We lease reel-handling equipment to film, label and paper converting plants.
We need a floor-mounted, hand-guided arm, balanced by compressed air, with which one person lifts a reel by its core from a pallet and puts it on a machine shaft.

1. Volume: 150 a year. Price aim: €16,000 each, tooling included.
2. Load: reels up to 100 kg, 600 mm in diameter and 500 mm wide, carried with the core level. Core bores are 76.2 to 77.0 mm.
3. Core heights from 300 to 1,100 mm above the floor, up to 1.9 m from the column's centre, all round, with no limit on turning.
4. Pallets 1.2 m high stand from 0.5 m outward. The arm must reach over them.
5. The reel must turn at least 290° about the vertical to line up with a shaft. Its core must stay level within 1°.
6. The reel must also turn about its own core under power, both ways, at 90°/s, and show its home position.
7. Raising or lowering a full reel by hand: 100 N at most.
8. If the operator lets go, the air fails or a hose bursts, the reel must not fall. The grip must not open while a reel hangs. A hanging reel can be let down without supply air. Leave 120 mm under the tool for a foot (ISO 13854).
9. Supply: shop air at 6 bar, G1/2. There is no electricity at these positions.
10. Duty: indoors, 80 reels a day, 250 days a year, 15 years.
11. Site: 200 mm concrete slab, no roof fixings, 3.3 m clear height. Floor area 700 × 700 mm at most, mass 600 kg at most.
12. Machines return between leases. Bearings, seals and valves must be standard items, changed with workshop tools.

The designer's answer:

## What an overhung reel does to the arm

The worst case is a 100 kg reel (981 N) on a straight arm, with its core pointing outward. The reel's middle is then 2.77 m from the column's axis. I estimate 70 kg for the tool, 40 for the forearm, 30 for the elbow and 55 for the links. The moment on the column is 9.81 × (100 × 2.77 + 70 × 2.3 + 40 × 1.9 + 30 × 1.2 + 55 × 0.54) = 5.7 kN m. The elbow takes about 2.6 kN m, and the wrist 981 N × 0.47 m = 0.46 kN m from the reel.

## Reaching over pallets and down to the floor

| Choice | Taken | Rejected, and why |
|---|---|---|
| Footing | Column on eight M12 anchors | Ballasted base: 5.7 kN m over half of 700 mm needs 1,660 kg; the limit is 600 |
| Lift | Parallelogram with an air cylinder | Carriage on a vertical rail: rollers 0.5 m apart carry 11.4 kN each, and at a rolling resistance of 0.005 the pair drags 114 N |
| Load line | Rigid arm | Rope balancer: it cannot hold the 0.46 kN m of an overhung reel |
| Grip | Wedged jaws, worked by a cylinder that stands still | Inflated sleeve: needs air across the turning joint |
| Structure | Welded plate and tube | Castings: each pattern would be spread over only 150 machines a year |

The links are 1,080 mm long and pivot 2,000 and 1,820 mm above the floor. The elbow axis lies 120 mm beyond them and the forearm reaches 1,100 mm. That gives 2,300 mm to the wrist axis with the links level, and 2,105 mm at the top of the lift. The forearm drops 946 mm and the tool 565 mm more. Links swinging from 21° down to 35° up then carry the core from 230 to 1,236 mm. Beyond the column, the lowest point of the links is the lower elbow boss, at 1,388 mm.

## Balance by one cylinder

The cylinder has a 200 mm bore and a 36 mm rod. Its 30,400 mm² pull 18.2 kN at 6 bar. It pivots 305 mm above the upper link's pivot and pulls a lug 880 mm along the link and 305 mm above it. Its lever arm, divided by the cosine of the link's angle, is 307 mm at the bottom, 298 mm at a core height of 1,100 and 287 mm at the top. The pressure is set where the reel is taken up. Between 300 mm, where that arm is 306 mm, and 1,100 mm it can therefore be out by about 2.7 % of the 2.6 kN that hangs on the links' outer end, or 70 N. Seal friction comes on top.

A full reel needs about 3.1 bar. A 160 mm bore would need 4.9 bar, more than the 4.5 bar at which the supply guard locks the arm.

## Nothing falls when the hand lets go

- **Lift:** a valve on the cylinder's rod port shuts the air in unless the palm bar is held. A flow fuse on its inlet shuts if the hose bursts.
- **Slew, elbow, wrist:** three identical spring-applied calipers press with 2,500 N. At a friction of 0.4, two pads hold 356, 221 and 156 N m at radii of 178, 111 and 78 mm. A column 1° out of plumb asks for about 100, 45 and 8 N m.
- **Grip:** a pilot-operated non-return valve in the cylinder's closing port keeps it shut, and only air at the opening port unlocks it. With a non-return valve in the valve box alone, a burst in the short hose between them would slacken the jaws. The release button gets air only after the cylinder's pressure has stayed near the empty value for 2 s.
- **No supply:** a hand valve lets the arm sink through a 0.8 mm orifice.

## Three swivels moved by hand

Each swivel has two opposed taper roller bearings, set by a slotted nut. On the slew axis they are 80 mm in bore and 0.22 m apart, so 5.7 kN m makes 26 kN on each. Air rises through the hollow spindle from a rotary union, so slewing has no end. The elbow spindle is 60 mm: 2.6 kN m on 21,200 mm³ is about 120 MPa, and it reverses as the forearm swings, hence the ground fillet under the lower cone. The elbow stops at 160° to each side, the wrist after 324° in all.

## Gripping and turning inside a 76 mm core

The mandrel is a 60 mm box tube, milled to 74 mm over its corners. A 63 mm cylinder gives 1,870 N, and a 296 to 48 lever makes 11.5 kN of it. That pull draws a bar back 6.5 mm, and slots at 30° push two jaws out from 74 to 81 mm across. A needle bearing passes the force from the still slider to the turning collar.

Grip and reel load the weld under the post together: 11.5 kN × 27 mm + 981 N × 0.47 m = 770 N m at each pick. The neck is therefore 45 mm long and 54 mm wide, bevelled and welded full. Round the lever's slot that leaves 14,500 mm³, or 53 MPa; a 45 mm square would have 12,100 mm³ and 64 MPa. Further down its sides draw in to 45 mm, so that the gearbox's upper screws can pass. The grip's pull has a shorter arm there, and 590 N m make 49 MPa.

A vane motor of 1.2 N m drives a self-locking 100 to 1 worm. At 45 % efficiency that gives 54 N m, and 1,500 rpm becomes 90°/s. The dry bushes drag about 39 N m under a full reel. The spindle's weakest section is its step to 35 mm with a 22 mm bore: the reel's 339 N m on 3,510 mm³ make 97 MPa, and the mandrel's own 12 kg or so add about 11 MPa.

## Pieces for 150 machines a year

| Pieces | Material | Process, and what it asks of the shape |
|---|---|---|
| Base, mast, elbow plates | S235, S355 | Laser cut and welded; pin bores reamed in line afterwards |
| Links, forearm | S355 box tube | Sawn and notched; seats bored after welding |
| Bosses, hub, slew housing | S355 thick tube | Turned; shoulders reached from both ends |
| Slew, elbow and roll spindles, pins, slider, collar | 42CrMo4 | Turned and ground |
| Wrist housing and spindle | C45, nickel plated | Turned; spindle also milled |
| Lever, jaws, stop ring | Wear steel 450 HB | Laser cut, then milled or reamed |
| Draw bar | Aluminium 7075-T6 | Flat bar, milled and reamed |
| Cabinet, boxes | DC01, 1.5 mm | Laser cut and folded; open corners |
| Console, guard, panel | Aluminium 5052 | Laser cut, folded where needed |

Bought: both cylinders, gear motor, calipers, bearings, seals, union, swivel, valves and fittings.

## Air lines

All logic is air. One hose, three tubes and a multi-core leave the cabinet's top for the cylinder, the elbow's brake and the elbow swivel. From the swivel a conduit follows the forearm to the wrist, where the tool's air goes round the housing in a loop. Slack at the elbow allows for the whole lift.

## Assembly and service

The turntable is bolted under the mast before the slew housing goes on, because the brake disc then covers the bolts. The unit is lowered into the anchored column. Links, elbow bracket, cylinder, cabinet and forearm follow, then the wrist and the tool from the bench. Shims fill the welded forks of the mast and the elbow bracket, so these need no machining inside. Bearings, seals and nuts have standard numbers, and the jaw pins have pulling threads.

## Check against the brief

- **Price:** not costed; pieces, bought items and tooling must be priced against the €16,000 before release. Weldments, one caliper type and three unpowered swivels serve it.
- **Load and cores:** sized for 100 kg; 644 mm of mandrel lies free in front of the back stop. Gripping from 76.2 to 77.0 mm is to be tested.
- **Heights, slewing:** met; 230 to 1,236 mm, endless.
- **Reach:** met for reels entered from the column's side or from either flank; the wrist axis reaches 2,105 mm at the worst height. Missed for a reel at 1.9 m entered from beyond: the wrist would have to stand at 2.37 m. A longer forearm would load column and elbow more, so I ask the buyer whether every reel that far out can be entered from the column's side or a flank.
- **Over pallets:** met for the links, 1,388 mm. Tool and reel must go round a full pallet, since the tool's underside rises to 1,129 mm at most; the buyer must say whether that way is free.
- **Reel turn about the vertical:** met, 324°.
- **Core level:** to be tested; I estimate 0.6° of lean at full load.
- **Powered turning:** the ratio gives 90°/s and an air sensor shows home. The torque margin is small and to be tested.
- **Hand force:** missed if one pressure serves from 300 to 1,100 mm: 70 N and the 54 N I allow for friction make 124 N. The operator must trim the pressure at about 1,000 mm, up or down, where the cylinder's arm is 302 mm; 1.4 % of 2.6 kN and friction then leave 36 + 54 = 90 N. A full reel's 981 N come in 12 s, so letting go of the lever 0.2 s late adds 16 N and makes 106 N until he trims again. The needle throttles of the fill and bleed valves must therefore be set to 50 N/s at most, so that 0.2 s adds no more than 10 N and the sum stays at 100 N. Whether operators can trim that closely is to be tested. Above about 1,100 mm he must trim once more.
- **Holding, burst hose, release, lowering:** provided, to be tested. Shut-in air holds the lift, so it gives a little. Missed for the grip in two cases. On the lower stop, which takes the load off the lift cylinder, the release button works with a small reel still hanging. The reel would then rest loose on the level mandrel. Before the machine is released, a valve on the mast must cut the release signal just above the lower stop, which is below the 300 mm asked for. The model does not have this valve yet. Still to be worked out are its seat and its trip, for which the stop rod moves 14 mm between the two heights, and a way for its two tubes through the full cabinet. At any height, the button also works with a hanging reel of less than about 14 kg: 100 kg add 1.1 bar, so 9 kg add only the 0.1 bar between the empty arm's 2.0 bar and the 2.1 bar below which the release gets air, and 54 N of friction can carry another 5 kg. The valve on the mast does not cure this; a way to sense so light a reel must still be found before the machine is released.
- **Foot gap:** 123 mm by geometry. Sag takes some of it, so the stop nut is set on the loaded arm; to be tested.
- **Air only, G1/2, 6 bar:** met for the controls, which have no electric part, for the G1/2 inlet and for the lift, which needs 3.1 bar with a full reel. How much pressure the long 8 mm tubes leave at the air motor must still be worked out.
- **Duty:** 300,000 picks. The neck weld is the weak spot. A crack there drops the reel, and for that EN 1993-1-9 puts 1.35 on the stress, which is 1.35³ = 2.46 on the life, or 740,000 picks. I estimate 500,000 for a 45 mm square neck. At 54 mm wide the stress is 1.20 times lower, and 1.20³ = 1.73 makes that 860,000. Before the machine is released, the weld must be tested to 740,000.
- **Site:** the anchors go 110 mm into the 200 mm slab, and their hold is to be tested; floor area met, 620 × 620 mm; height met, 2,994 mm at the top of the lift. Mass is about 500 kg by estimate, to be weighed.
- **Standard wear items:** met for bearings and seals; changing them with a hook spanner, a puller and a press is to be tried on the first machine. The valves, above all the lock valve with its tapping behind a 0.8 mm orifice, are still to be confirmed as stock items.

Taking up a full reel needs about 12 s, or about 26 s with the throttles set to 50 N/s at most, the price of a slow pressure rise, which keeps the error small when the operator lets go of the lever late.

design.py (build123d, millimetres) builds the pieces and their assembly, and ends with product, the parts list, where each made piece names the folder of its shop programs. Its other words: bodies: what moves as one, the first standing still; joins: how the copies of a body hold; joints: a tree, each at 0 in the pose drawn; stops: copies that meet at the end of a range; loops: pins that close a linkage; followers: pushed along until they touch; springs: their two ends; cables: drawn only; order: each copy with the way it comes from, and how far; show: about six seconds of the product at work; stands: false if it is held, hung or bolted down; mounted: what a wall, door or bench holds; pushed: stays until it is moved on; carries: the load of its use; yearly: how many are made in a year; spec: the ratings, loads, sizes and flows of such a product; drives: what moves each axis; tools: tool points with their payload. Part 1 of 6:

FILE: design.py
"""Pneumatic pedestal manipulator: slewing mast, air-balanced parallelogram, gooseneck forearm and a turning core mandrel."""

import math

from build123d import *


def sin(degrees):
    return math.sin(math.radians(degrees))


def cos(degrees):
    return math.cos(math.radians(degrees))


def tan(degrees):
    return math.tan(math.radians(degrees))


def ring_of(pcd, count, first=0):
    """Points evenly spaced on a pitch circle."""
    return [(pcd / 2 * cos(first + 360 * k / count), pcd / 2 * sin(first + 360 * k / count)) for k in range(count)]


def corners(x, y):
    return [(-x, -y), (x, -y), (x, y), (-x, y)]


BASE_TURN, DROOP, ELBOW_TURN, WRIST_TURN = 12, 9.6, -78, 54
LIFT_LOW, LIFT_HIGH = -21, 35  # at the bottom the tool leaves 120 for a foot, as ISO 13854 asks
ELBOW_SWING = 160  # to each side
PAYLOAD = 100  # kg

# Threads: pitch, and clearance hole
PITCH = {3: 0.5, 4: 0.7, 5: 0.8, 6: 1, 8: 1.25, 10: 1.5, 12: 1.75, 16: 2}
CLEAR = {3: 3.4, 4: 4.5, 5: 5.5, 6: 6.6, 8: 9, 10: 11, 12: 13.5, 16: 18}
G_HALF, G_HALF_PITCH = 20.955, 1.814  # pipe thread G1/2
G_THREE_QUARTER = 26.44  # pipe thread G3/4
G_EIGHTH, G_EIGHTH_PITCH = 9.728, 0.907  # pipe thread G1/8
SLIP = 0.2  # on the diameter, where two pieces are welded or bolted together

# Pedestal
BASE, BASE_T, BASE_VENT = 620, 15, 60
ANCHOR_AT, ANCHOR_HOLE, ANCHOR_L = 285, 15, 40  # the studs go 110 into the slab and are drawn above it only
ANCHORS = corners(ANCHOR_AT, ANCHOR_AT) + ring_of(2 * ANCHOR_AT, 4)
COLUMN_D, COLUMN_WALL, COLUMN_L = 219, 8, 892
INLET_Z, INLET_TURN = 135, 112  # air inlet at the back of the column
HAND_HOLE_D, HAND_HOLE_Z = 110, 690  # to the air union, and in the rear web to the air elbow
COLUMN_COVER, COLUMN_COVER_SCREWS = (80, 170, 2), (-72, 72)  # degrees round the column, height, thickness
BRACE_T, BRACE_H, BRACE_L, BRACE_FOOT = 12, 257, 270, 75
GUSSET_T, GUSSET_H, GUSSET_L, SNIPE = 8, 150, 135, 12
FLANGE_D, FLANGE_T, FLANGE_PCD = 300, 20, 260
COLUMN_BOLTS = ring_of(FLANGE_PCD, 12, 15)
COLUMN_TOP = BASE_T + COLUMN_L + FLANGE_T

# Taper roller bearings (bore, outside, width, width of the cup), lip seals (shaft, outside, width),
# and slotted nuts (thread, pitch, outside, height, tab washer) of the three swivels
SLEW_BEARING, SLEW_SEAL, SLEW_NUT = (80, 125, 29, 22), (100, 125, 12), (80, 2, 105, 15, 1.75)
ELBOW_BEARING, ELBOW_SEAL, ELBOW_NUT = (60, 95, 23, 17.5), (75, 95, 10), (60, 2, 80, 11, 1.5)
WRIST_BEARING, WRIST_SEAL, WRIST_NUT = (45, 75, 20, 15.5), (55, 75, 8), (45, 1.5, 65, 10, 1.25)
TABS, TAB_PLAY = {80: (10, 3.5), 60: (8, 2.5), 45: (6, 2.5)}, 1  # width and depth of a DIN 5406 washer's inner tab, and its room in the keyway
NUT_SLOT, RELIEF = 8, 4  # for a hook spanner, and behind a thread
SLIDE, WAIST, WAIST_RAMP = 0.02, 1, 2  # a spindle is so much under the cone that its nut sets (g6), and between its seats
DISC_T, DISC_PLATE = 5.5, 6  # the brake discs are ground flat
TIGHT, SNUG, PRESS = 0.02, 0.04, 0.08  # a shaft is so much over its bearing (m5), a housing so much under (P7), and a bronze bush over its seat

# Slew unit
SLEW_D, SLEW_FLANGE_D, SLEW_DISC_D = 152, 295, 380
SLEW_L, SLEW_TAIL_D, SLEW_TAIL_L, SLEW_BORE = 295, 148, 157, 112  # the tail reaches into the column
WELD_CHAMFER = 6  # the seam under the flange is dressed flush
SLEW_CUPS = (60, 252)  # shoulders in the housing
SLEW_SEAT = SLEW_CUPS[0] - SLEW_BEARING[2] + RELIEF
SLEW_Z = COLUMN_TOP + FLANGE_T - SLEW_TAIL_L
SLEW_NIPPLE_Z, SLEW_NIPPLE_TURN = 178, -80
SLEW_DISC_SCREWS, SLEW_COVER_SCREWS = ring_of(139, 8), ring_of(137, 4, 45)
SLEW_COVER_T, UNION_SCREWS = 5, ring_of(60, 2)
SPINDLE_Z, SPINDLE_HEAD_D, SPINDLE_HEAD_T, AIR_BORE = 8, 150, 16, 19.2
SPINDLE_SCREWS = ring_of(126, 8)
TURNTABLE_Z, TURNTABLE_D, TURNTABLE_BORE = 1104, 298, SLEW_SEAL[0] + 0.05
MAST_BOLTS = ring_of(FLANGE_PCD, 12, 10)

# Air calipers, about the rim of the disc
CALIPER_W, CALIPER_FOOT, CALIPER_BACK, CALIPER_L, CALIPER_ANVIL = 38, 35, 14, 52, 16
CARRIER_W, CARRIER_T, CARRIER_Z = 62, 10, (-54, -30)
CALIPER_SCREW_Y, CALIPER_DOWEL_Y, CALIPER_SCREW_Z, CALIPER_DOWEL = 25, 12, 44, (6, 16)  # the dowels take the brake's 88 N m
FLOAT_PINS, FLOAT_PIN_D, FLOAT_LUG, FLOAT_ROOM = [(-14, -25), (-14, 25)], 6, (-27, -11), 3  # the body slides on two pins of its carrier
PAD_D, PAD_L, PAD_X, PAD_GAP, PAD_PROUD = 20, 16, -12, 0.4, 1.1  # each pad is lifted so far off the disc
SLEW_CALIPER_TURN, WRIST_CALIPER_TURN = 168, -66

# Mast
MAST_FLANGE_D, MAST_HUB_D, MAST_HUB_H = 310, 203, 51
MAST_FLANGE_Z = TURNTABLE_Z + FLANGE_T
MAST_Z = MAST_FLANGE_Z + FLANGE_T + MAST_HUB_H
HUB_HOLE_Z, HUB_HOLE_TURN = 25, 80  # for the supply hose
DRAIN_D, DRAIN_Z, DRAIN_TURN = 5, 8, -76
CHEEK_W, CHEEK_H, CHEEK_T, CHEEK_R, MAST_GAP = 220, 1203, 15, 55, 250
MAST_FOOT_T, WEB_T, WEB_X, FRONT_WEB_H, REAR_WEB_H = 20, 10, 92, 475, 735
UPPER_Z, PIVOT_GAP, CYLINDER_RISE = 2000, 180, 305
MAST_PIVOTS = (UPPER_Z - PIVOT_GAP, UPPER_Z, UPPER_Z + CYLINDER_RISE)
EARTH_Z = 1830

# Links and their pivots
LINK = 1080
UPPER_TUBE, LOWER_TUBE = (140, 100, 5, 10), (90, 90, 5, 10)  # width, height, wall, corner
UPPER_SHORT, LOWER_SHORT = -50, 12  # from a pivot to the end of the tube; the upper one runs on past its bosses
BOSS_D, BOSS_BORE, BOSS_PLAY = 90, 62, 3
RING_D, RING_T, RING_RELIEF = 71, 6, 1  # a thrust ring lies in each mouth of a boss
SHIM_D, SHIM_T, PIN_SHORT = 42, 2, 1.5  # a welded fork is up to 2 narrow or wide: DIN 988 shims, 1 to 3 a side, fill it to 0.1, and the pin stays short of both caps
LINK_BEARING = (30, 72, 19)  # 6306-2RS
PIN_D, PIN_PLAY, SPACER_D, SPACER_BELLY = LINK_BEARING[0], 0.05, 40, BOSS_BORE - 1
CAP_D, LARGE_CAP_D, CAP_T = 36, 65, 6
LUG_X, LUG_R, LUG_T, LUG_BASE = 880, 32, 12, 150
TANG_X, TANG_L = 838, 114  # the lug's tang goes through the link
TANG_SLOT = (TANG_L + LUG_T + 2 * SLIP, LUG_T + 2 * SLIP)
EYE_BEARING = (20, 35, 12, 20)  # GE20LO: bore, outside, width of the outer and the inner ring
KEEPER, KEEPER_DROP, KEEPER_SCREWS = (40, 24, 3), 27, [(-12, 0), (12, 0)]
TIES, TIE_Y, BUNDLE = (20, 245, 510, 780, 930), (-50, 35), 14
BUNDLE_TIES = TIES[:-1]  # from here the multi-core hangs free, with slack for the whole lift

# Stop rod. It takes 16 kN when the empty arm is driven against it at 6 bar.
STOP_X, STOP_PIN_D, STOP_SLEEVE_D, STOP_BUSH = 220, 16, 28, (16, 18, 15)
STRAP_W, STRAP_T, STRAP_L, STRAP_GAP = 50, 6, 111, 98
BRIDGE_T, STOP_BLOCK, STOP_BLOCK_L, STOP_ROD_L = 15, 40, 41, 390
SPARE_NUT, NUT_FLANGE, STOP_PAD = 485, (34.5, 2.4), (50, 50, 5)
BRACKET_X, BRACKET_Z, BRACKET_W, BRACKET_T, BRACKET_END, BRACKET_HOLE = 210, 1500, 60, 20, 240, 20
BRACKET_GUSSET = 50
BRACKET_SLOPE = 4  # the underside of the tip lies square to the rod at the top of the lift
BRACKET_ROOT = 150  # its width where it passes the front web on its way to the rear one

# Lift cylinder, along its axis from the rear pivot
LIFT_BORE, LIFT_BARREL, LIFT_ROD, LIFT_STROKE = 200, 208, 36, 320
LIFT_CAP, LIFT_TIE_AT, LIFT_TIE_D = 210, 82.5, 14
TIE_RECESS, CAP_RIB, ROD_FLATS = (19, 13), (96, 12, 6), (32, 16)  # room round a nut, and its depth; reach, height and thickness; across and length
LIFT_REAR, LIFT_FRONT, LIFT_NOSE = (82, 115), (500, 532), (52, 590)
LIFT_EARS, LIFT_SHUT = 170, 699  # width over the rear ears, and pin centres drawn in
EAR_T, EAR_BUSH, EAR_FLANGE, EAR_PLAY = 30, (34, PIN_D, 24), (42, 2), 0.3  # the ears swing on flanged bushes, and are shimmed to this play a side
FORK_L, FORK_W, FORK_H, FORK_THREAD = 90, 44, 40, 27
COVER, COVER_X, COVER_TOP = (177, 140, 61), 448.5, 168
LOCK_VALVE_X, COVER_SCREWS = 516, [(36, 0), (68, 0)]

# Cabinet, about the middle of its back
SHEET = 1.5
CABINET, DOOR_DEPTH, CABINET_Z = (310, 430, 119), 20, 1408
CABINET_SCREWS = corners(80, 160)
BACK_PLATE = (290, 400, 6)
LATCH_POST_L = CABINET[2] + DOOR_DEPTH - 2 * SHEET - BACK_PLATE[2]
GAUGES, LATCHES = [(0, 55), (0, -112)], [(128, 152), (128, -152)]
HINGES, HINGE_SCREWS, HINGE, KNUCKLE = (140, -140), corners(13, 7.5), (40, 26, 2), 7
PORT_Z = 60
TOP_LARGE, TOP_SMALL, BOTTOM_LARGE, BOTTOM_SMALL = (-97, -132, 88), [(-97, 94), (-59, PORT_Z), (-72, 94)], 88, -92
HOOD, HOOD_AT = (148, 80, 14), (78, 65)
LARGE, SMALL = (20, 1.5), (14, 1)  # threads of bulkhead fittings and panel valves
FILTER_AT, AMPLIFIER_AT, RESERVOIR_AT = (10, -110), (-75, 95), (65, 130)
PILOTS_AT = [(-95, 15), (-95, -45)]
VALVES_AT = [(75, y) for y in range(88, -70, -26)]  # fill, bleed and hold valve, both manifolds, set-down and delay valve
VALVES_AT += [(-92, -90), (-92, -130), (-92, -183)]  # brake valve, tube guard and supply guard
LOWERING_AT = (-15, PORT_Z)  # hand valve in the left wall
VALVE_SPAN, REGULATOR_SPAN, UNIT_FOOT = 44, 30, 5  # half the distance of their screws

# Elbow bracket, about the upper pin
ELBOW_GAP, ELBOW_T, ELBOW_X = 166, 12, 120
ELBOW_TOP, ELBOW_BOTTOM, ELBOW_CREASE, EAR_R = 95, -105, 85, 38
WING_L, WING_TURN = 110, 25
NOSE_X, NOSE_W = ELBOW_CREASE + WING_L * cos(WING_TURN), ELBOW_GAP - 2 * WING_L * sin(WING_TURN)
DECK_T, DECK_X, DECK_LOW = 8, 10, -101
TOP_DECK_T, TOP_DECK_X = 15, -5  # carries the swing stop
SOCKET_D, END_PLATE_T = 90, 10
SOCKET_BORE, SOCKET_FIT, STEM_PLAY = 70, 135, 0.03
CLOCK_PINS, CLOCK_PIN = [(22, 0), (39, 0)], (5, 20)  # from the end plate into spindle and socket
CALIPER_BLOCK = (CARRIER_W, 24, 15)
BUFFER_R, BUFFER, BUFFER_POST = 91, (54, 26), (28, 47)  # swing stop: the sleeve takes 45 J at 40 percent, the steel 2200 N m with half as much again to spare
STOP_RING, STOP_FINGER, FINGER_ROOT, RING_DOWEL = (122, 92, 20), (97, 36), 80, (8, 40)  # the finger passes inside the caliper

# Forearm, about the underside of its hub
HUB_Z, HUB_D, HUB_H, HUB_BORE, ELBOW_DISC_D = 128, 120, 156, 85, 245
ELBOW_CUPS, ELBOW_SPINDLE_TOP, ELBOW_COLLAR_TOP = (35, 130), 168, -12
ELBOW_SEAT = ELBOW_CUPS[1] + ELBOW_BEARING[2] - RELIEF
ELBOW_SHOULDER, ELBOW_FILLET = ELBOW_CUPS[0] - ELBOW_BEARING[2], 1.2  # a ground fillet, inside the lower cone's corner of 1.5
ELBOW_DISC_SCREWS, RING_DOWELS, HUB_NIPPLE_Z = ring_of(108, 6, 30), ring_of(108, 6), 82
ELBOW_CAP_D, ELBOW_CAP_Z, ELBOW_CAP_H, ELBOW_CAP_WALL = 125, 158, 66, 4
CAP_BORE, CAP_HOLE_Z = 24, 22
SWIVEL_D, SWIVEL_SCREWS, SWIVEL_FEET = 56, ring_of(42, 3), ring_of(36, 3, 60)
FOREARM, DROP = 1100, 946
BEAM_TUBE, DROP_TUBE = (100, 120, 5, 10), (80, 80, 5, 10)
BEAM_Z, BEAM_START, BEAM_STUD, BEAM_STUD_X = 29, 35, (10, 18), 283
RAMP_X, RAMP_TURN, STRIP_T, STRIP_R = 725, 18, 5, 8
KNEE_X, KNEE_TURN, KNEE_PLATE = 928, 45, (100, 94, 6)
KNEE_Z = BEAM_Z + DROP_TUBE[1] / 2
KNEE_L, KNEE_FALL = (FOREARM - KNEE_X) / cos(KNEE_TURN), (FOREARM - KNEE_X) * tan(KNEE_TURN)
KNEE_BOX, KNEE_BOX_AT, KNEE_BOX_SCREWS, KNEE_LID_SCREWS = (125, 80, 34), 92, [(-42, 0), (42, 0)], corners(56, 33)
CONDUIT, CLIP_RISE, BEAM_CLIP_X, DROP_CLIPS, SPARE_CLIP = 18, 15, 400, (-160, -470, -655), -786
DROP_FOOT_D, DROP_FOOT_T, DROP_FOOT_SCREWS = 118, 10, ring_of(102, 4)

# Wrist, about the underside of its housing
WRIST_D, WRIST_H, WRIST_NECK, WRIST_RECESS, WRIST_DISC_D = 125, 96, (105, 6), 8, 180
WRIST_CUPS, WRIST_BORE, WRIST_SPINDLE_TOP, WRIST_WAY, WRIST_WAY_L = (29, 33), 66, 66, 26, 112
WRIST_SEAT = WRIST_CUPS[1] + WRIST_BEARING[2] - RELIEF
WRIST_DISC_SCREWS = ring_of(90, 6, 30)
WRIST_STOP_R, WRIST_PIN = 45, (12, 35)  # the stop's peg is pressed into a steel shoe, which slides between two cushions in a curved way of the hub
SHOE_WAY, SHOE_ARC, SHOE_T, SHOE_PLAY = (57, 22), 20, 20, 0.3  # arcs are in degrees to each side of the peg; the way has its width too
SHOE_W = SHOE_WAY[1] - 2 * SHOE_PLAY
CUSHION_GROOVE, CUSHION_SQUEEZE = (10, 13), 0.4  # polyurethane of 95 Shore A: each takes 30 J in 12 mm, at 5 kN
CUSHION_ARC = SHOE_WAY[0] - SHOE_ARC + math.degrees((SHOE_PLAY + CUSHION_SQUEEZE) / WRIST_STOP_R)
HUB_COVER_T, PEG_SLOT = 8, (14.5, 13)  # beyond that the peg meets the end of the cover's slot, which bears 400 N m
STOP_SCREW, STOP_HEAD, STOP_SCREW_TURN, PEG_TURN = (10, 20), (16, 6), 300, 45  # the peg meets a screw's head
WRIST_SWING, WRIST_MIDDLE = 180 - 2 * math.degrees(math.asin((WRIST_PIN[0] + STOP_HEAD[0]) / 4 / WRIST_STOP_R)), STOP_SCREW_TURN - PEG_TURN - 180
HUB_COVER_SCREWS = [(WRIST_STOP_R * cos(PEG_TURN + turn), WRIST_STOP_R * sin(PEG_TURN + turn)) for turn in range(84, 280, 48)]
WRIST_HUB, WRIST_BOSS = (-62, -21), 6
WRIST_IN, WRIST_OUT, WRIST_AIR, WRIST_NIPPLE = (35, 75), (-112, -34), (110, 75), (-112, 74)  # angle and height
SPANNER_AT, SPANNER_HOLE = (-6, -52), (5.2, 6)  # a pin spanner holds the spindle while its nut is set
LOOP_BARREL, LOOP_SOCKET = 26, (8, 16)  # the air loop's elbow reaches through the wall, and has a second push-in socket inside
TOOL_FLANGE_D, TOOL_FLANGE_T, TOOL_PILOT, TOOL_SCREWS = 100, 12, 46, ring_of(82, 4)

# Tool post, about the mandrel's axis
TOOL_DROP = 565
POST_TUBE, POST_Z, POST_FLOOR_T = (60, 60, 6, 9), 58, 8
POST_TOP = TOOL_DROP + WRIST_HUB[0] - WRIST_BOSS - TOOL_FLANGE_T
POST_FACE = POST_TUBE[0] / 2
FLOOR_BEVEL = 5  # under the post's wall; it is welded full, and dressed flush under the doublers
NECK, NECK_W, NECK_R, NECK_X, NECK_Z, NECK_NIPPLE_Z = 45, 54, 6, -4.5, 23, 41  # its sides stand under the post's walls
NECK_FLARE = (34, 37)  # below this its sides draw in, and let the gearbox's upper screws pass
NECK_BEVEL = 4  # under the post's floor; it is welded full and capped by a fillet of 3, or 6 on the gearbox's side
LEVER_WAY, LEVER_WAY_R = (36, 20), 5.5  # through the floor and the neck
PIVOT_Z, PIVOT_D, DOUBLER, PIVOT_WASHER = 71, 10, (46, 38, 4), (24, 8.4, 2)
LEVER_PIN_D, GRIP_PIN, PIN_HOLE = STOP_BUSH[0], (PIVOT_D, 28), 12  # the grip pin is pressed into the lever through the post's wall
GRIP_Z, OVAL, POST_COVER, POST_COVER_SCREWS = 367, (32, 80), (56, 158, 2), [(0, -70), (0, 70)]
POST_PLATE, POST_PLATE_Z, POST_PLATE_SCREW = (56, 28, 2), 273, (14, -6)
FOOT, FOOT_SCREWS = (52, 60, 6), corners(17, 23)
FRAME_W, FRAME_H, FRAME_BAR, FRAME_T, FRAME_GAP, FRAME_PIVOT = 167, 188, 32, 6, 18, 181
PIVOT_SPAN, FRAME_SPAN = 2 * (POST_FACE + DOUBLER[2]), FRAME_GAP + 2 * FRAME_T
FRAME_FEET = (GRIP_Z - (FRAME_H - FRAME_BAR) / 2, GRIP_Z + (FRAME_H - FRAME_BAR) / 2)
LEVER_T, LEVER_W, FINGER, GRIP_STROKE = 15, 38, 48, 40  # the finger pushes with 11.5 kN at 6 bar
FINGER_X, FINGER_R, FINGER_TIP = (-17.5, -7), 30, 4  # its back, and its crowned flank
LEVER_L, LEVER_NECK, HEAD_X, HEAD_R = GRIP_Z - PIVOT_Z, 11, -2.5, 9.5
LEVER_LEAN = math.degrees(math.asin(GRIP_STROKE / 2 / LEVER_L))
LEVER_TOP = Vector(HEAD_X * cos(LEVER_LEAN) + GRIP_STROKE / 2, 0, PIVOT_Z + LEVER_L * cos(LEVER_LEAN) - HEAD_X * sin(LEVER_LEAN))
DRAW = GRIP_STROKE * FINGER / LEVER_L
DRAW_STOP = DRAW + 0.3  # the nut on the mandrel's tip is set just beyond the cylinder's stroke
GRIP_BORE, GRIP_CAP, GRIP_CAPS, GRIP_ROD = 63, 84, ((24, 37), (94, 106)), 16  # caps from the rear pivot
SWITCH, SWITCH_X, SWITCH_SCREWS = (52, 16, 11), 65, [(-21, 0), (21, 0)]  # on the cylinder's far side

# Mandrel and its drive, along the tool's x
BARREL_D, BARREL_BORE, BARREL_X, BARREL_WINDOW, WINDOW_X = 62, 53, (-73, 48), (26, 20, 4.5), -10
BARREL_FLANGE, SPIGOT, RECESS = (104, 10), (70, 2.5), 3  # face and centring spigot of a size 050 gearbox
RIB_L, RIB_H, RIB_T = 45, 13, 6
BUSH_L, BUSH_FLANGE, REAR_BUSH_L = 25, (BARREL_D, 3), 15
ROLL_LINER, REAR_LINER = (40, 44, 25), (35, 39, 15)  # ISO 3547 bushes with PTFE, which run dry at 6 and 9 MPa and drag 39 N m at most with the full load
THRUST_BEARING, RELEASE_BEARING = (40, 60, 5), (35, 52, 4)  # the grip's pull enters and leaves the turning mandrel through needles
ROLL_D, ROLL_STEP, ROLL_FILLET, FILLET_RING_T, ROLL_FLOAT = (40, 35, 25), -47.5, 2, 3, 0.5  # 75 MPa at the flange with the full load
ROLL_KEY, ROLL_KEY_X, KEY_DEPTH = (8, 7, 50), 88, 4  # size 050 hollow shaft, DIN 6885 key
JOURNALS = (ROLL_D[0] - 0.05, ROLL_D[1] - 0.05, ROLL_D[2] - 0.02)
ROLL_FLANGE_D, ROLL_FLANGE_X, ROLL_PILOT, PILOT_L, ROLL_SCREWS = 94, (-93, -84), 48, 4, ring_of(80, 8, 22.5)
SLIDER_D, SLIDER_BORE, SLIDER_X, POCKET = BARREL_BORE - 0.05, 37, (-45, -3.5), (18, 22, 3.2)  # the slider doesn't turn
POCKET_X = (FINGER_X[1] - FINGER_R) * cos(LEVER_LEAN) - FINGER * sin(LEVER_LEAN) + FINGER_R - POCKET[0] / 2
COLLAR_D, COLLAR_L, COLLAR_X, CROSS_PIN = 52, 22, SLIDER_X[1] + RELEASE_BEARING[2], (12, 50)
CROSS_X = COLLAR_X + COLLAR_L / 2
PULL_D, PULL_END, PULL_WAY_END = 22, 27.5, 36
PULL_THREAD, PULL_THREAD_L, PULL_IN, PULL_NUT = (20, 1.5), 40, 24, (30, 10)  # sets the jaws by half turns, and is locked by its nut
SPRING_D, SPRING_WIRE, SPRING_COILS, SPRING_FREE = 30, 3.5, 4, 54  # draws the jaws in with 290 to 420 N
MANDREL_TUBE, MANDREL_FLANGE, MANDREL_END, NOSE_T, NOSE_R, NOSE_CHAMFER = POST_TUBE, (95, 15), -828, 12, 12, 3
MANDREL_FLATS = 74  # over its milled corners, so that any EN 10219 tube stays within 75, for a reel core of 76.2 (3 inch); the nose's seam is dressed flush
MANDREL_ROOT = ROLL_FLANGE_X[0] - MANDREL_FLANGE[1]
GUIDE_D, GUIDE_HEAD, TIP_D, TIP_END, TIP_THREAD = 24, (32, 13), 16, -886, 32
GUIDE_BORE, STUD_L = TIP_D + 0.2, 20
DRAW_BAR, DRAW_BAR_X, DRAW_WEB = (38, 28), (-812, -147), 3
JAW_L, JAW_T, JAW_X, JAW_Y = 688, 6, -472, (2, 37)  # the jaws open from 74 to 81
JAW_BODY, JAW_TAIL_Y, JAW_BEVEL, SERRATION = 560, (19.5, 29.5), 15, (1.2, 2.8)  # the bevels end under the tube's face; depth and pitch of the grooves
JAW_PINS, JAW_PIN_Y, JAW_PIN_D, WEDGE = range(-255, 256, 85), 13, 6, 30
JAW_PLAY, WINDOW_END = 0.4, (13, 5.4)  # a short cross slot gives each end of a jaw a flat to bear on
GEAR_X, GEAR_W, GEAR_Z, WORM_DROP, GEAR_SCREWS = (48, 130), 120, (-80, 66), 50, ring_of(85, 4, 45)  # worm gearbox size 050
GEAR_PLATE_T, GEAR_PLATE_X, GEAR_ARM, GEAR_OUT_END, CAM_T, CAM_LOBE = 8, GEAR_X[0] - 1, (30, 84), 139, 6, 26
ROLL_END = GEAR_OUT_END + ROLL_FLOAT
CAM_BOX, CAM_BOX_Z, KNOB_Y, LID_DEPTH = (100, 123, 51.5), 7.5, 38, 16
VALVE_BOX, VALVE_BOX_AT = (140, 190, 91.5), (200, -9)
TOOL_VALVES = [(0, y) for y in (-60, -34, -8, 18)]  # sensor relay, grip valve, manifold and motor valve
LID_POSTS, POST_STUD, SENSOR_GAP = [(0, -80), (20, 42)], 8, 0.5  # the gap is set by shifting the cam box on its screws
BOX_LARGE, BOX_SMALL, BOX_SIDE = [(-40, 32), (0, 62)], [(-40, 66), (0, 26), (52, 24), (52, 64), (28, 43)], [(58, 29), (58, 55), (81, 42)]

# Back stop and handle
PANEL, PANEL_X, PANEL_Z = (590, 562, 6), -190, 344
PANEL_ARM, PANEL_ARMS = (16, 20), (98, 446)
STANDOFF, STANDOFF_Z = (30, 16), 222
RACK_HOLE, RACK_HOLE_AT = 4, 70  # the arms hang by it for plating
CONSOLE, CONSOLE_X, CONSOLE_Z, CONSOLE_T, CONSOLE_END_T = (380, 463, 41), 290, 166, 2, 12
CONSOLE_SIDE_SCREWS, CONSOLE_BACK_SCREWS = (13, 32), (-110, 0, 160)
BUTTONS, INDICATOR, LEVERS, ENABLE_BAR = [(-150, 2), (165, 11), (-150, -38)], (-150, -136), [(160, 190), (160, -182)], (-110, 132)
CONSOLE_PORT, STOP_BUTTON_Y, GUARD, FACE_SCREWS = (60, -6), -158, (38, 42, 53), [(175, 114), (175, 96), (-110, 38)]
LOOP_W, LOOP_H, LOOP_R, LOOP_TUBE, LOOP_GAP, LOOP_Z = 490, 540, 40, (16, 3), 1, 175
SPINE_W, SPINE_T, SPINE_SEAMS, SEAM = 110, 8, (-32, 32), 0.8

LOW = (Align.CENTER, Align.CENTER, Align.MIN)
HIGH = (Align.CENTER, Align.CENTER, Align.MAX)
X, Y, Z = Vector(1, 0, 0), Vector(0, 1, 0), Vector(0, 0, 1)


# Features that many pieces share


def facing(point, way, x_way=None):
    """A place at the point whose z looks along the way."""
    way = Vector(way)
    return Plane(Vector(point), x_way or (Y if abs(way.X) > 0.99 else X - way * way.X), way).location


def radial(diameter, angle, z):
    """A place on a round face, looking outward, with its x upward."""
    return Rot(0, 0, angle) * facing((diameter / 2, 0, z), X, Z)


def on(points, z=0, way=1):
    """Places at the points of a pattern on a level face that looks up (1) or down (-1)."""
    return [facing((x, y, z), Z * way) for x, y in points]


def half_section(*points):
    """The section of a turned piece, from (diameter, z) or (diameter, z, chamfer) in turn."""
    plain, outline = [Vector(p[0] / 2, p[1]) for p in points], []
    for k, point in enumerate(points):
        sides = (plain[k - 1], plain[(k + 1) % len(plain)]) if len(point) > 2 else ()
        outline += [plain[k] + (side - plain[k]).normalized() * point[2] for side in sides] or [plain[k]]
    with BuildSketch(Plane.XZ) as section:
        Polygon(*[(p.X, p.Y) for p in outline], align=None)
    return section.sketch


def box_section(plane, width, height, wall, corner):
    with BuildSketch(plane) as section:
        RectangleRounded(width, height, corner)
        RectangleRounded(width - 2 * wall, height - 2 * wall, corner - wall, mode=Mode.SUBTRACT)
    return section.sketch


def slot(place, length, width, turn=0):
    with BuildSketch(Plane(place)) as section:
        SlotOverall(length, width, rotation=turn)
    return section.sketch


def hexagon(place, flats):
    with BuildSketch(Plane(place)) as section:
        RegularPolygon(flats / 2, 6, major_radius=False)
    return section.sketch


def tangent(point, centre, radius, side):
    """Where a line from the point touches a circle."""
    dx, dy = point[0] - centre[0], point[1] - centre[1]
    angle = math.atan2(dy, dx) + side * math.acos(radius / math.hypot(dx, dy))
    return centre[0] + radius * math.cos(angle), centre[1] + radius * math.sin(angle)


def block(x, y, z, mode=Mode.ADD):
    """A block between two values on each axis."""
    with Locations((sum(x) / 2, sum(y) / 2, sum(z) / 2)):
        Box(abs(x[1] - x[0]), abs(y[1] - y[0]), abs(z[1] - z[0]), mode=mode)


def bosses(places, diameter, height):
    with Locations(*places):
        Cylinder(diameter / 2, height, align=LOW)


def holes(places, diameter, depth):
    with Locations(*places):
        Cylinder(diameter / 2, depth, align=HIGH, mode=Mode.SUBTRACT)


def tapped(places, thread, depth, pitch=None):
    """Blind tapped holes: the core hole goes two pitches further."""
    pitch = pitch or PITCH[thread]
    holes(places, thread, depth)
    holes(places, round(thread - pitch + 0.01, 1), depth + 2 * pitch)


def countersunk(places, thread, depth):
    """Clearance holes for ISO 10642 heads."""
    holes(places, CLEAR[thread], depth)
    with Locations(*places):
        Cone(CLEAR[thread] / 2, 1.12 * thread, 1.12 * thread - CLEAR[thread] / 2, align=HIGH, mode=Mode.SUBTRACT)


def tab_length(end, seat):
    return 2 * abs(end - seat) + 2


def tab_room(thread):
    """Width and depth of a tab's keyway."""
    return TABS[thread][0] + 2 * TAB_PLAY, TABS[thread][1] + TAB_PLAY


def tab_way(thread, end, seat, turn=0):
    """The keyway for a tab washer, from the spindle's end to the bearing's seat."""
    width, depth = tab_room(thread)
    extrude(slot(radial(thread, turn, end), tab_length(end, seat), width), -depth, mode=Mode.SUBTRACT)


def waist(shaft, free, fixed):
    """A spindle's outline between its bearings, from the cone that slides to the one that is pressed."""
    ramp = math.copysign(WAIST_RAMP, fixed - free)
    return [(shaft - SLIDE, free + ramp), (shaft - WAIST, free + 2 * ramp), (shaft - WAIST, fixed - 2 * ramp), (shaft + TIGHT, fixed - ramp)]


def vee(place, depth, length):
    """A square groove that runs both ways along the place's z."""
    with BuildSketch(Plane(place)) as section:
        RegularPolygon(depth, 4)
    extrude(section.sketch, length / 2, both=True, mode=Mode.SUBTRACT)


def bend_section(plane, at, thickness):
    """A square bend with an inside radius of one thickness, whose flat ends at the given place."""
    with BuildSketch(plane) as section:
        with Locations((at, 2 * thickness)):
            Circle(2 * thickness)
            Circle(thickness, mode=Mode.SUBTRACT)
            Rectangle(2 * thickness, 2 * thickness, align=(Align.MIN, Align.MAX), mode=Mode.INTERSECT)
    return section.sketch


def tray_span(size, thickness, sides, side, margin):
    """From where to where a wall of a tray runs: it stays the margin short of each neighbouring wall's outside."""
    half = size[1 if side % 180 == 0 else 0] / 2
    return [way * (half - margin * ((side + way * 90) % 360 in sides)) for way in (-1, 1)]


def tray(size, thickness, sides=(0, 90, 180, 270)):
    """A folded tray on z = 0 with walls toward the given angles. Its corners are relieved and left 0.3 open."""
    block(tray_span(size, thickness, sides, 270, 2 * thickness), tray_span(size, thickness, sides, 0, 2 * thickness), (0, thickness))
    for side in sides:
        out = size[0 if side % 180 == 0 else 1] / 2
        bend, wall = tray_span(size, thickness, sides, side, 2 * thickness), tray_span(size, thickness, sides, side, thickness + 0.3)
        extrude(bend_section(Plane(Rot(0, 0, side) * facing((0, bend[1], 0), -Y)), out - 2 * thickness, thickness), bend[1] - bend[0])
        with Locations(Rot(0, 0, side)):
            block((out - thickness, out), wall, (2 * thickness, size[2]))


def wall_places(size, side, points):
    """Places on the outside of a tray's wall, from (along x or y, height)."""
    way = Vector(round(cos(side)), round(sin(side)), 0)
    return [facing((way.X * size[0] / 2 + abs(way.Y) * u, way.Y * size[1] / 2 + abs(way.X) * u, z), way) for u, z in points]


def lid_of(size):
    """A lid that slips over a tray."""
    return size[0] + 4 * SHEET, size[1] + 4 * SHEET, LID_DEPTH


def make_round_plate(diameter, bore, thickness):
    with BuildPart() as plate:
        Cylinder(diameter / 2, thickness, align=LOW)
        Hole(bore / 2)
    return plate.part


def make_plate(width, height, thickness, corner=0):
    with BuildPart() as plate:
        with BuildSketch():
            RectangleRounded(width, height, corner) if corner else Rectangle(width, height)
        extrude(amount=thickness)
    return plate.part


def make_sleeve(diameter, bore, length, edge=0.5):
    with BuildPart() as sleeve:
        revolve(half_section((bore, 0, edge), (diameter, 0, edge), (diameter, length, edge), (bore, length, edge)))
    return sleeve.part


def make_flanged_sleeve(diameter, bore, length, flange, flange_t):
    """Its flange bears on z = 0."""
    with BuildPart() as sleeve:
        revolve(half_section((bore, -length, 0.5), (diameter, -length, 0.8), (diameter, 0), (flange, 0), (flange, flange_t, 0.5), (bore, flange_t, 0.5)))
    return sleeve.part


# Pedestal


def make_base_plate():
    with BuildPart() as plate:
        add(make_plate(BASE, BASE, BASE_T, 8))
        holes(on(ANCHORS, BASE_T), ANCHOR_HOLE, BASE_T)
        Hole(BASE_VENT / 2)  # vents the column
    return plate.part


def make_column():
    with BuildPart() as column:
        Cylinder(COLUMN_D / 2, COLUMN_L, align=LOW)
        Hole(COLUMN_D / 2 - COLUMN_WALL)
        holes([radial(COLUMN_D, 0, INLET_Z)], G_HALF, 2 * COLUMN_WALL)
        holes([radial(COLUMN_D, 0, HAND_HOLE_Z)], HAND_HOLE_D, COLUMN_D / 4)
        holes([radial(COLUMN_D, 0, HAND_HOLE_Z + z) for z in COLUMN_COVER_SCREWS], 5, 2 * COLUMN_WALL)
    return column.part


def make_column_cover():
    """Rolled to the column, from its straight edge at the origin."""
    span, height, thickness = COLUMN_COVER
    radius = COLUMN_D / 2 + thickness
    with BuildPart() as cover:
        with BuildSketch(Plane.YZ):
            Rectangle(height, thickness, align=(Align.CENTER, Align.MIN))
        revolve(axis=Axis((0, 0, radius), -Y), revolution_arc=span)
        holes([Pos(0, y, radius) * Rot(0, -span / 2, 0) * facing((0, 0, -radius), -Z) for y in COLUMN_COVER_SCREWS], CLEAR[5], 2 * thickness)
    return cover.part


def make_brace():
    with BuildPart() as brace:
        with BuildSketch():
            Polygon((BRACE_L - BRACE_FOOT, 0), (BRACE_L, 0), (0, BRACE_H), (0, BRACE_H - BRACE_FOOT), align=None)
        extrude(amount=BRACE_T)
    return brace.part


def make_gusset(length=GUSSET_L, height=GUSSET_H):
    with BuildPart() as gusset:
        with BuildSketch():
            Polygon((SNIPE, 0), (length, 0), (length, SNIPE / 2), (SNIPE / 2, height), (0, height), (0, SNIPE), align=None)
        extrude(amount=GUSSET_T)
    return gusset.part


def make_column_flange():
    with BuildPart() as flange:
        add(make_round_plate(FLANGE_D, SLEW_TAIL_D + 2 * SLIP, FLANGE_T))
        holes(on(COLUMN_BOLTS, FLANGE_T), CLEAR[12], FLANGE_T)
    return flange.part


# Slew unit


def make_slew_housing():
    seat, (low, high) = SLEW_BEARING[1] - SNUG, SLEW_CUPS
    with BuildPart() as housing:
        revolve(half_section((seat, 0, 1), (SLEW_TAIL_D, 0, 1), (SLEW_TAIL_D, SLEW_TAIL_L), (SLEW_D, SLEW_TAIL_L), (SLEW_D, SLEW_L, 0.5),
                             (seat, SLEW_L, 1), (seat, high), (SLEW_BORE, high), (SLEW_BORE, low), (seat, low)))
        tapped(on(SLEW_DISC_SCREWS, SLEW_L), 6, 12)
        tapped(on(SLEW_COVER_SCREWS, 0, -1), 5, 10)
        holes([radial(SLEW_D, SLEW_NIPPLE_TURN, SLEW_NIPPLE_Z)], 6, (SLEW_D - SLEW_BORE) / 2 + 1)
    return housing.part


def make_housing_flange():
    with BuildPart() as flange:
        revolve(half_section((SLEW_TAIL_D + SLIP, 0, WELD_CHAMFER), (SLEW_FLANGE_D, 0), (SLEW_FLANGE_D, FLANGE_T), (SLEW_TAIL_D + SLIP, FLANGE_T, 1)))
        holes(on(COLUMN_BOLTS, FLANGE_T), 12, FLANGE_T)
    return flange.part


def make_slew_disc():
    """It is closed under the heads of the mast's bolts, which sweep over it."""
    with BuildPart() as disc:
        add(make_round_plate(SLEW_DISC_D, SLEW_SEAL[0] + 4, DISC_T))
        countersunk(on(SLEW_DISC_SCREWS, DISC_T), 6, DISC_T)
    return disc.part


def make_slew_spindle():
    """About the underside of the housing. The air rises through its bore."""
    shaft, land = SLEW_BEARING[0], SLEW_SEAL[0]
    seat, shoulder, head = SLEW_SEAT, SLEW_CUPS[1] + SLEW_BEARING[2], MAST_FLANGE_Z - SLEW_Z
    top = head + SPINDLE_HEAD_T
    with BuildPart() as spindle:
        revolve(half_section((AIR_BORE, SPINDLE_Z), (shaft, SPINDLE_Z, 1.5), (shaft, seat - RELIEF), (shaft - 3, seat - RELIEF), (shaft - 3, seat), (shaft - SLIDE, seat, 0.5),
                             *waist(shaft, *SLEW_CUPS), (shaft + TIGHT, shoulder), (land, shoulder, 2), (land, head), (SPINDLE_HEAD_D, head), (SPINDLE_HEAD_D, top, 1), (AIR_BORE, top)))
        holes([facing((0, 0, SPINDLE_Z), -Z), Pos(0, 0, top)], G_HALF, 16)
        holes(on(SPINDLE_SCREWS, top), CLEAR[12], SPINDLE_HEAD_T)
        tab_way(shaft, SPINDLE_Z, seat)
    return spindle.part


def make_turntable():
    with BuildPart() as table:
        revolve(half_section((TURNTABLE_BORE, 0, 1), (TURNTABLE_D, 0), (TURNTABLE_D, FLANGE_T), (TURNTABLE_BORE, FLANGE_T, 1)))
        holes(on(MAST_BOLTS, FLANGE_T), CLEAR[12], FLANGE_T)
        holes(on(SPINDLE_SCREWS, FLANGE_T), 12, FLANGE_T)
    return table.part


def make_slew_cover():
    with BuildPart() as cover:
        add(make_round_plate(SLEW_TAIL_D - 0.5, 32, SLEW_COVER_T))
        holes(on(SLEW_COVER_SCREWS, SLEW_COVER_T), CLEAR[5], SLEW_COVER_T)
        holes(on(UNION_SCREWS, SLEW_COVER_T), 5, SLEW_COVER_T)
    return cover.part


# Mast


def carrier_holes(caliper, y, x=-CALIPER_FOOT):
    return [caliper * facing((x, way * y, -CALIPER_SCREW_Z), X) for way in (-1, 1)]


def caliper_seat(caliper):
    """Two tapped holes and two dowel holes."""
    tapped(carrier_holes(caliper, CALIPER_SCREW_Y), 6, 13)
    holes(carrier_holes(caliper, CALIPER_DOWEL_Y), CALIPER_DOWEL[0] - TIGHT, CALIPER_DOWEL[1] / 2 + 2)


SLEW_CALIPER = Rot(0, 0, SLEW_CALIPER_TURN) * facing((SLEW_DISC_D / 2, 0, SLEW_Z + SLEW_L + DISC_T / 2), -Z)


def make_mast_flange():
    with BuildPart() as flange:
        add(make_round_plate(MAST_FLANGE_D, SPINDLE_HEAD_D + 2 * SLIP, FLANGE_T))
        with Locations(Rot(0, 0, SLEW_CALIPER_TURN)):  # seat of the caliper
            block((FLANGE_PCD / 2, SLEW_DISC_D / 2 - CALIPER_FOOT), (-CARRIER_W / 2, CARRIER_W / 2), (0, FLANGE_T))
        holes(on(MAST_BOLTS, FLANGE_T), 12, FLANGE_T)
        caliper_seat(Pos(0, 0, -MAST_FLANGE_Z) * SLEW_CALIPER)
    return flange.part


def make_mast_hub():
    with BuildPart() as hub:
        Cylinder(MAST_HUB_D / 2, MAST_HUB_H, align=LOW)
        Hole(MAST_HUB_D / 2 - COLUMN_WALL)
        holes([radial(MAST_HUB_D, 0, HUB_HOLE_Z)], LARGE[0], 2 * COLUMN_WALL)
        holes([radial(MAST_HUB_D, DRAIN_TURN - HUB_HOLE_TURN, DRAIN_Z)], DRAIN_D, 2 * COLUMN_WALL)
    return hub.part


def make_mast_foot():
    with BuildPart() as foot:
        add(make_plate(CHEEK_W, MAST_GAP, MAST_FOOT_T))
        Hole(SPINDLE_HEAD_D / 2)  # reaches the air elbow
    return foot.part


EARTH_HOLE, CABINET_HOLES = facing((CHEEK_W / 2, EARTH_Z - MAST_Z, CHEEK_T / 2), X), [(x, y + CABINET_Z - MAST_Z) for x, y in CABINET_SCREWS]


def make_cheek():
    with BuildPart() as cheek:
        with BuildSketch() as outline:
            Rectangle(CHEEK_W, CHEEK_H, align=(Align.CENTER, Align.MIN))
            fillet(outline.vertices().group_by(Axis.Y)[-1], CHEEK_R)
        extrude(amount=CHEEK_T)
        holes(on([(0, z - MAST_Z) for z in MAST_PIVOTS], CHEEK_T), PIN_D, CHEEK_T)
        holes(on(CABINET_HOLES, CHEEK_T), 8, CHEEK_T)
        tapped([EARTH_HOLE], 8, 16)
    return cheek.part


def make_front_web():
    with BuildPart() as web:
        add(make_plate(MAST_GAP, FRONT_WEB_H, WEB_T))
        with BuildSketch():
            with Locations((0, BRACKET_Z + BRACKET_T / 2 - MAST_Z - MAST_FOOT_T - FRONT_WEB_H / 2)):
                Rectangle(BRACKET_ROOT + 4 * SLIP, BRACKET_T + 2 * SLIP)
        extrude(amount=WEB_T, mode=Mode.SUBTRACT)
    return web.part


def make_rear_web():
    """Fitted with its y downward."""
    with BuildPart() as web:
        add(make_plate(MAST_GAP, REAR_WEB_H, WEB_T))
        holes([Pos(0, REAR_WEB_H / 2 - HAND_HOLE_D, WEB_T)], HAND_HOLE_D, WEB_T)
    return web.part


BRACKET_UNDERSIDE = Pos(0, 0, (BRACKET_END - BRACKET_X) * tan(BRACKET_SLOPE)) * Rot(0, 180 - BRACKET_SLOPE, 0)


def make_stop_bracket():
    """A beam on both webs, about its hole."""
    half = [(x - BRACKET_X, width / 2) for x, width in ((-WEB_X, BRACKET_W), (WEB_X - WEB_T, BRACKET_ROOT), (CHEEK_W / 2, BRACKET_ROOT), (BRACKET_X, BRACKET_W), (BRACKET_END, BRACKET_W))]
    with BuildPart() as bracket:
        with BuildSketch() as outline:
            Polygon(*[(x, -y) for x, y in half], *half[::-1], align=None)
            fillet(outline.vertices().group_by(Axis.X)[-1], 8)
        extrude(amount=BRACKET_T)
        Hole(BRACKET_HOLE / 2)
        with Locations(BRACKET_UNDERSIDE):
            Box(2 * BRACKET_W, 2 * BRACKET_W, BRACKET_T, align=LOW, mode=Mode.SUBTRACT)
    return bracket.part


def make_bracket_gusset():
    return make_gusset(BRACKET_GUSSET, BRACKET_GUSSET)


# Links and pivots


def make_link_tube(tube, short):
    """Along x from its pivot, cut at both ends for the bosses."""
    with BuildPart() as link:
        extrude(box_section(Plane.YZ.offset(short), *tube), LINK - 2 * short)
        holes([facing((x, tube[0] / 2, 0), Y) for x in (0, LINK)], BOSS_D + SLIP, tube[0])
    return link.part


def make_upper_tube():
    with BuildPart() as link:
        add(make_link_tube(UPPER_TUBE, UPPER_SHORT))
        extrude(slot(Pos(TANG_X, 0, 0), *TANG_SLOT), UPPER_TUBE[1], both=True, mode=Mode.SUBTRACT)
    return link.part


def make_lower_tube():
    with BuildPart() as link:
        add(make_link_tube(LOWER_TUBE, LOWER_SHORT))
        holes([facing((STOP_X, LOWER_TUBE[0] / 2, 0), Y)], STOP_SLEEVE_D + SLIP, LOWER_TUBE[0])
    return link.part


PIVOT_STACK = SHIM_T + RING_T + LINK_BEARING[2]  # from a cheek to the spacer
BOSS_SEAT = PIVOT_STACK - BOSS_PLAY


def make_boss(gap):
    seat, width, end = LINK_BEARING[1] - SNUG, BOSS_SEAT, gap / 2 - BOSS_PLAY
    with BuildPart() as boss:
        revolve(half_section((seat, -end, 1), (BOSS_D, -end, 1), (BOSS_D, end, 1), (seat, end, 1), (seat, end - width), (BOSS_BORE, end - width),
                             (BOSS_BORE, width - end), (seat, width - end)))
    return boss.part


def make_mast_boss():
    return make_boss(MAST_GAP)


def make_elbow_boss():
    return make_boss(ELBOW_GAP)


def make_lug():
    """About the link's pivot; y is up from the link's centre line."""
    top, front = UPPER_TUBE[1] / 2, LUG_X + LUG_R
    with BuildPart() as lug:
        with BuildSketch():
            Polygon((front - LUG_BASE, top), (front, top), (front, CYLINDER_RISE), tangent((front - LUG_BASE, top), (LUG_X, CYLINDER_RISE), LUG_R, -1), align=None)
            with Locations((LUG_X, CYLINDER_RISE)):
                Circle(LUG_R)
            with Locations((TANG_X, 0)):
                Rectangle(TANG_L, 2 * top)
        extrude(amount=LUG_T)
        holes([Pos(LUG_X, CYLINDER_RISE, LUG_T)], EYE_BEARING[1] - SNUG, LUG_T)
        holes(on([(LUG_X + x, CYLINDER_RISE - KEEPER_DROP) for x, _ in KEEPER_SCREWS], LUG_T), 5, LUG_T)
    return lug.part

def make_keeper():
    with BuildPart() as keeper:
        add(make_plate(*KEEPER, 2))
        holes(on(KEEPER_SCREWS, KEEPER[2]), CLEAR[5], KEEPER[2])
    return keeper.part


def make_pin(diameter, span, thread, short=0.3):
    """Each end stays so far short of the span, so that the caps draw the joint together."""
    end = span / 2 - short
    with BuildPart() as pin:
        revolve(half_section((0, -end), (diameter - PIN_PLAY, -end, 1), (diameter - PIN_PLAY, end, 1), (0, end)))
        tapped([Pos(0, 0, end), facing((0, 0, -end), -Z)], thread, 2 * thread + 1)
    return pin.part


def make_mast_pin():
    return make_pin(PIN_D, MAST_GAP + 2 * CHEEK_T, 8, PIN_SHORT)


def make_cylinder_pin():
    """Its caps seat on its ends, so their screws can't draw the cheeks onto the cylinder's ears."""
    return make_pin(PIN_D, MAST_GAP + 2 * CHEEK_T, 8, 0)


def make_elbow_pin():
    return make_pin(PIN_D, ELBOW_GAP + 2 * ELBOW_T, 8, PIN_SHORT)


def make_stop_pin():
    return make_pin(STOP_PIN_D, STRAP_GAP + 2 * STRAP_T, 6)


def make_pin_cap(diameter=CAP_D, thread=8, thickness=CAP_T):
    with BuildPart() as cap:
        revolve(half_section((0, 0), (diameter, 0), (diameter, thickness, 1), (0, thickness)))
        countersunk([Pos(0, 0, thickness)], thread, thickness)
    return cap.part


def make_large_cap():
    return make_pin_cap(LARGE_CAP_D)


def make_stop_cap():
    return make_pin_cap(STOP_SLEEVE_D, 6)


def make_thrust_ring():
    """Goes in with its link and bears on the inner ring only. The shims are then slid in between it and the cheek."""
    bore = PIN_D + SLIP
    with BuildPart() as ring:
        revolve(half_section((bore, 0, 0.5), (SPACER_D, 0), (SPACER_D, RING_RELIEF), (RING_D, RING_RELIEF, 0.3), (RING_D, RING_T, 1), (bore, RING_T, 1)))
    return ring.part


def make_link_spacer(gap):
    """Its belly keeps it on the axis of the boss until the pin is in."""
    bore, length = PIN_D + 1, gap - 2 * PIVOT_STACK
    with BuildPart() as spacer:
        revolve(half_section((bore, 0, 1), (SPACER_D, 0), (SPACER_D, RELIEF), (SPACER_BELLY, RELIEF, 1), (SPACER_BELLY, length - RELIEF, 1), (SPACER_D, length - RELIEF),
                             (SPACER_D, length), (bore, length, 1)))
    return spacer.part


def make_mast_spacer():
    return make_link_spacer(MAST_GAP)


def make_elbow_spacer():
    return make_link_spacer(ELBOW_GAP)


def make_cylinder_spacer():
    return make_sleeve(SPACER_D, PIN_D + SLIP, (MAST_GAP - LIFT_EARS) / 2 - EAR_FLANGE[1] - EAR_PLAY - SHIM_T)


# Stop rod


def make_stop_sleeve():
    return make_sleeve(STOP_SLEEVE_D, STOP_BUSH[1], STRAP_GAP - 1)


def make_strap():
    with BuildPart() as strap:
        with BuildSketch():
            Rectangle(STRAP_W, STRAP_L, align=(Align.CENTER, Align.MAX))
            Circle(STRAP_W / 2)
        extrude(amount=STRAP_T)
        Hole(STOP_PIN_D / 2)
    return strap.part


def make_clevis_bridge():
    return make_plate(STRAP_W, STRAP_GAP + 2 * STRAP_T, BRIDGE_T)


CLEVIS_SCREW = facing((0, -STOP_BLOCK / 2, STOP_BLOCK_L / 2), -Y)


def make_clevis_block():
    with BuildPart() as nut:
        Box(STOP_BLOCK, STOP_BLOCK, STOP_BLOCK_L, align=LOW)
        Hole(16 / 2)
        holes([CLEVIS_SCREW], 6, STOP_BLOCK / 2)
    return nut.part


# Sheet covers of the cylinder and the air controls


def make_valve_cover():
    with BuildPart() as cover:
        tray(COVER, SHEET, (0, 90, 270))
        holes(on(COVER_SCREWS, SHEET), CLEAR[5], SHEET)
    return cover.part


def either_side(centres, span):
    return [(x + way * span, y) for x, y in centres for way in (-1, 1)]


CABINET_LARGE = wall_places(CABINET, 90, [(x, PORT_Z) for x in TOP_LARGE]) + wall_places(CABINET, 270, [(BOTTOM_LARGE, PORT_Z)]) + wall_places(CABINET, 0, [HOOD_AT])
CABINET_LARGE += wall_places(CABINET, 180, [LOWERING_AT])
CABINET_SMALL = wall_places(CABINET, 90, TOP_SMALL) + wall_places(CABINET, 270, [(BOTTOM_SMALL, PORT_Z)])
UNIT_SCREWS = either_side([FILTER_AT, AMPLIFIER_AT, RESERVOIR_AT, *VALVES_AT], VALVE_SPAN) + either_side(PILOTS_AT, REGULATOR_SPAN)
DOOR = (*CABINET[:2], DOOR_DEPTH)


def make_cabinet():
    with BuildPart() as cabinet:
        tray(CABINET, SHEET)
        holes(on(CABINET_SCREWS + LATCHES, SHEET), CLEAR[8], SHEET)
        holes(CABINET_LARGE, LARGE[0] + 0.5, SHEET)
        holes(CABINET_SMALL, SMALL[0] + 0.5, SHEET)
        holes(wall_places(CABINET, 180, [(y + u, CABINET[2] + v) for y in HINGES for u, v in HINGE_SCREWS if v < 0]), 2.3, SHEET)
    return cabinet.part


def make_door():
    """Its face lies on z = 0; it is hung turned over about x."""
    with BuildPart() as door:
        tray(DOOR, SHEET)
        holes(on([(x, -y) for x, y in GAUGES], SHEET), 32.5, SHEET)
        holes(on(LATCHES, SHEET), CLEAR[6], SHEET)
        holes(wall_places(DOOR, 180, [(y + u, DOOR_DEPTH + v) for y in HINGES for u, v in HINGE_SCREWS if v < 0]), 2.3, SHEET)
    return door.part
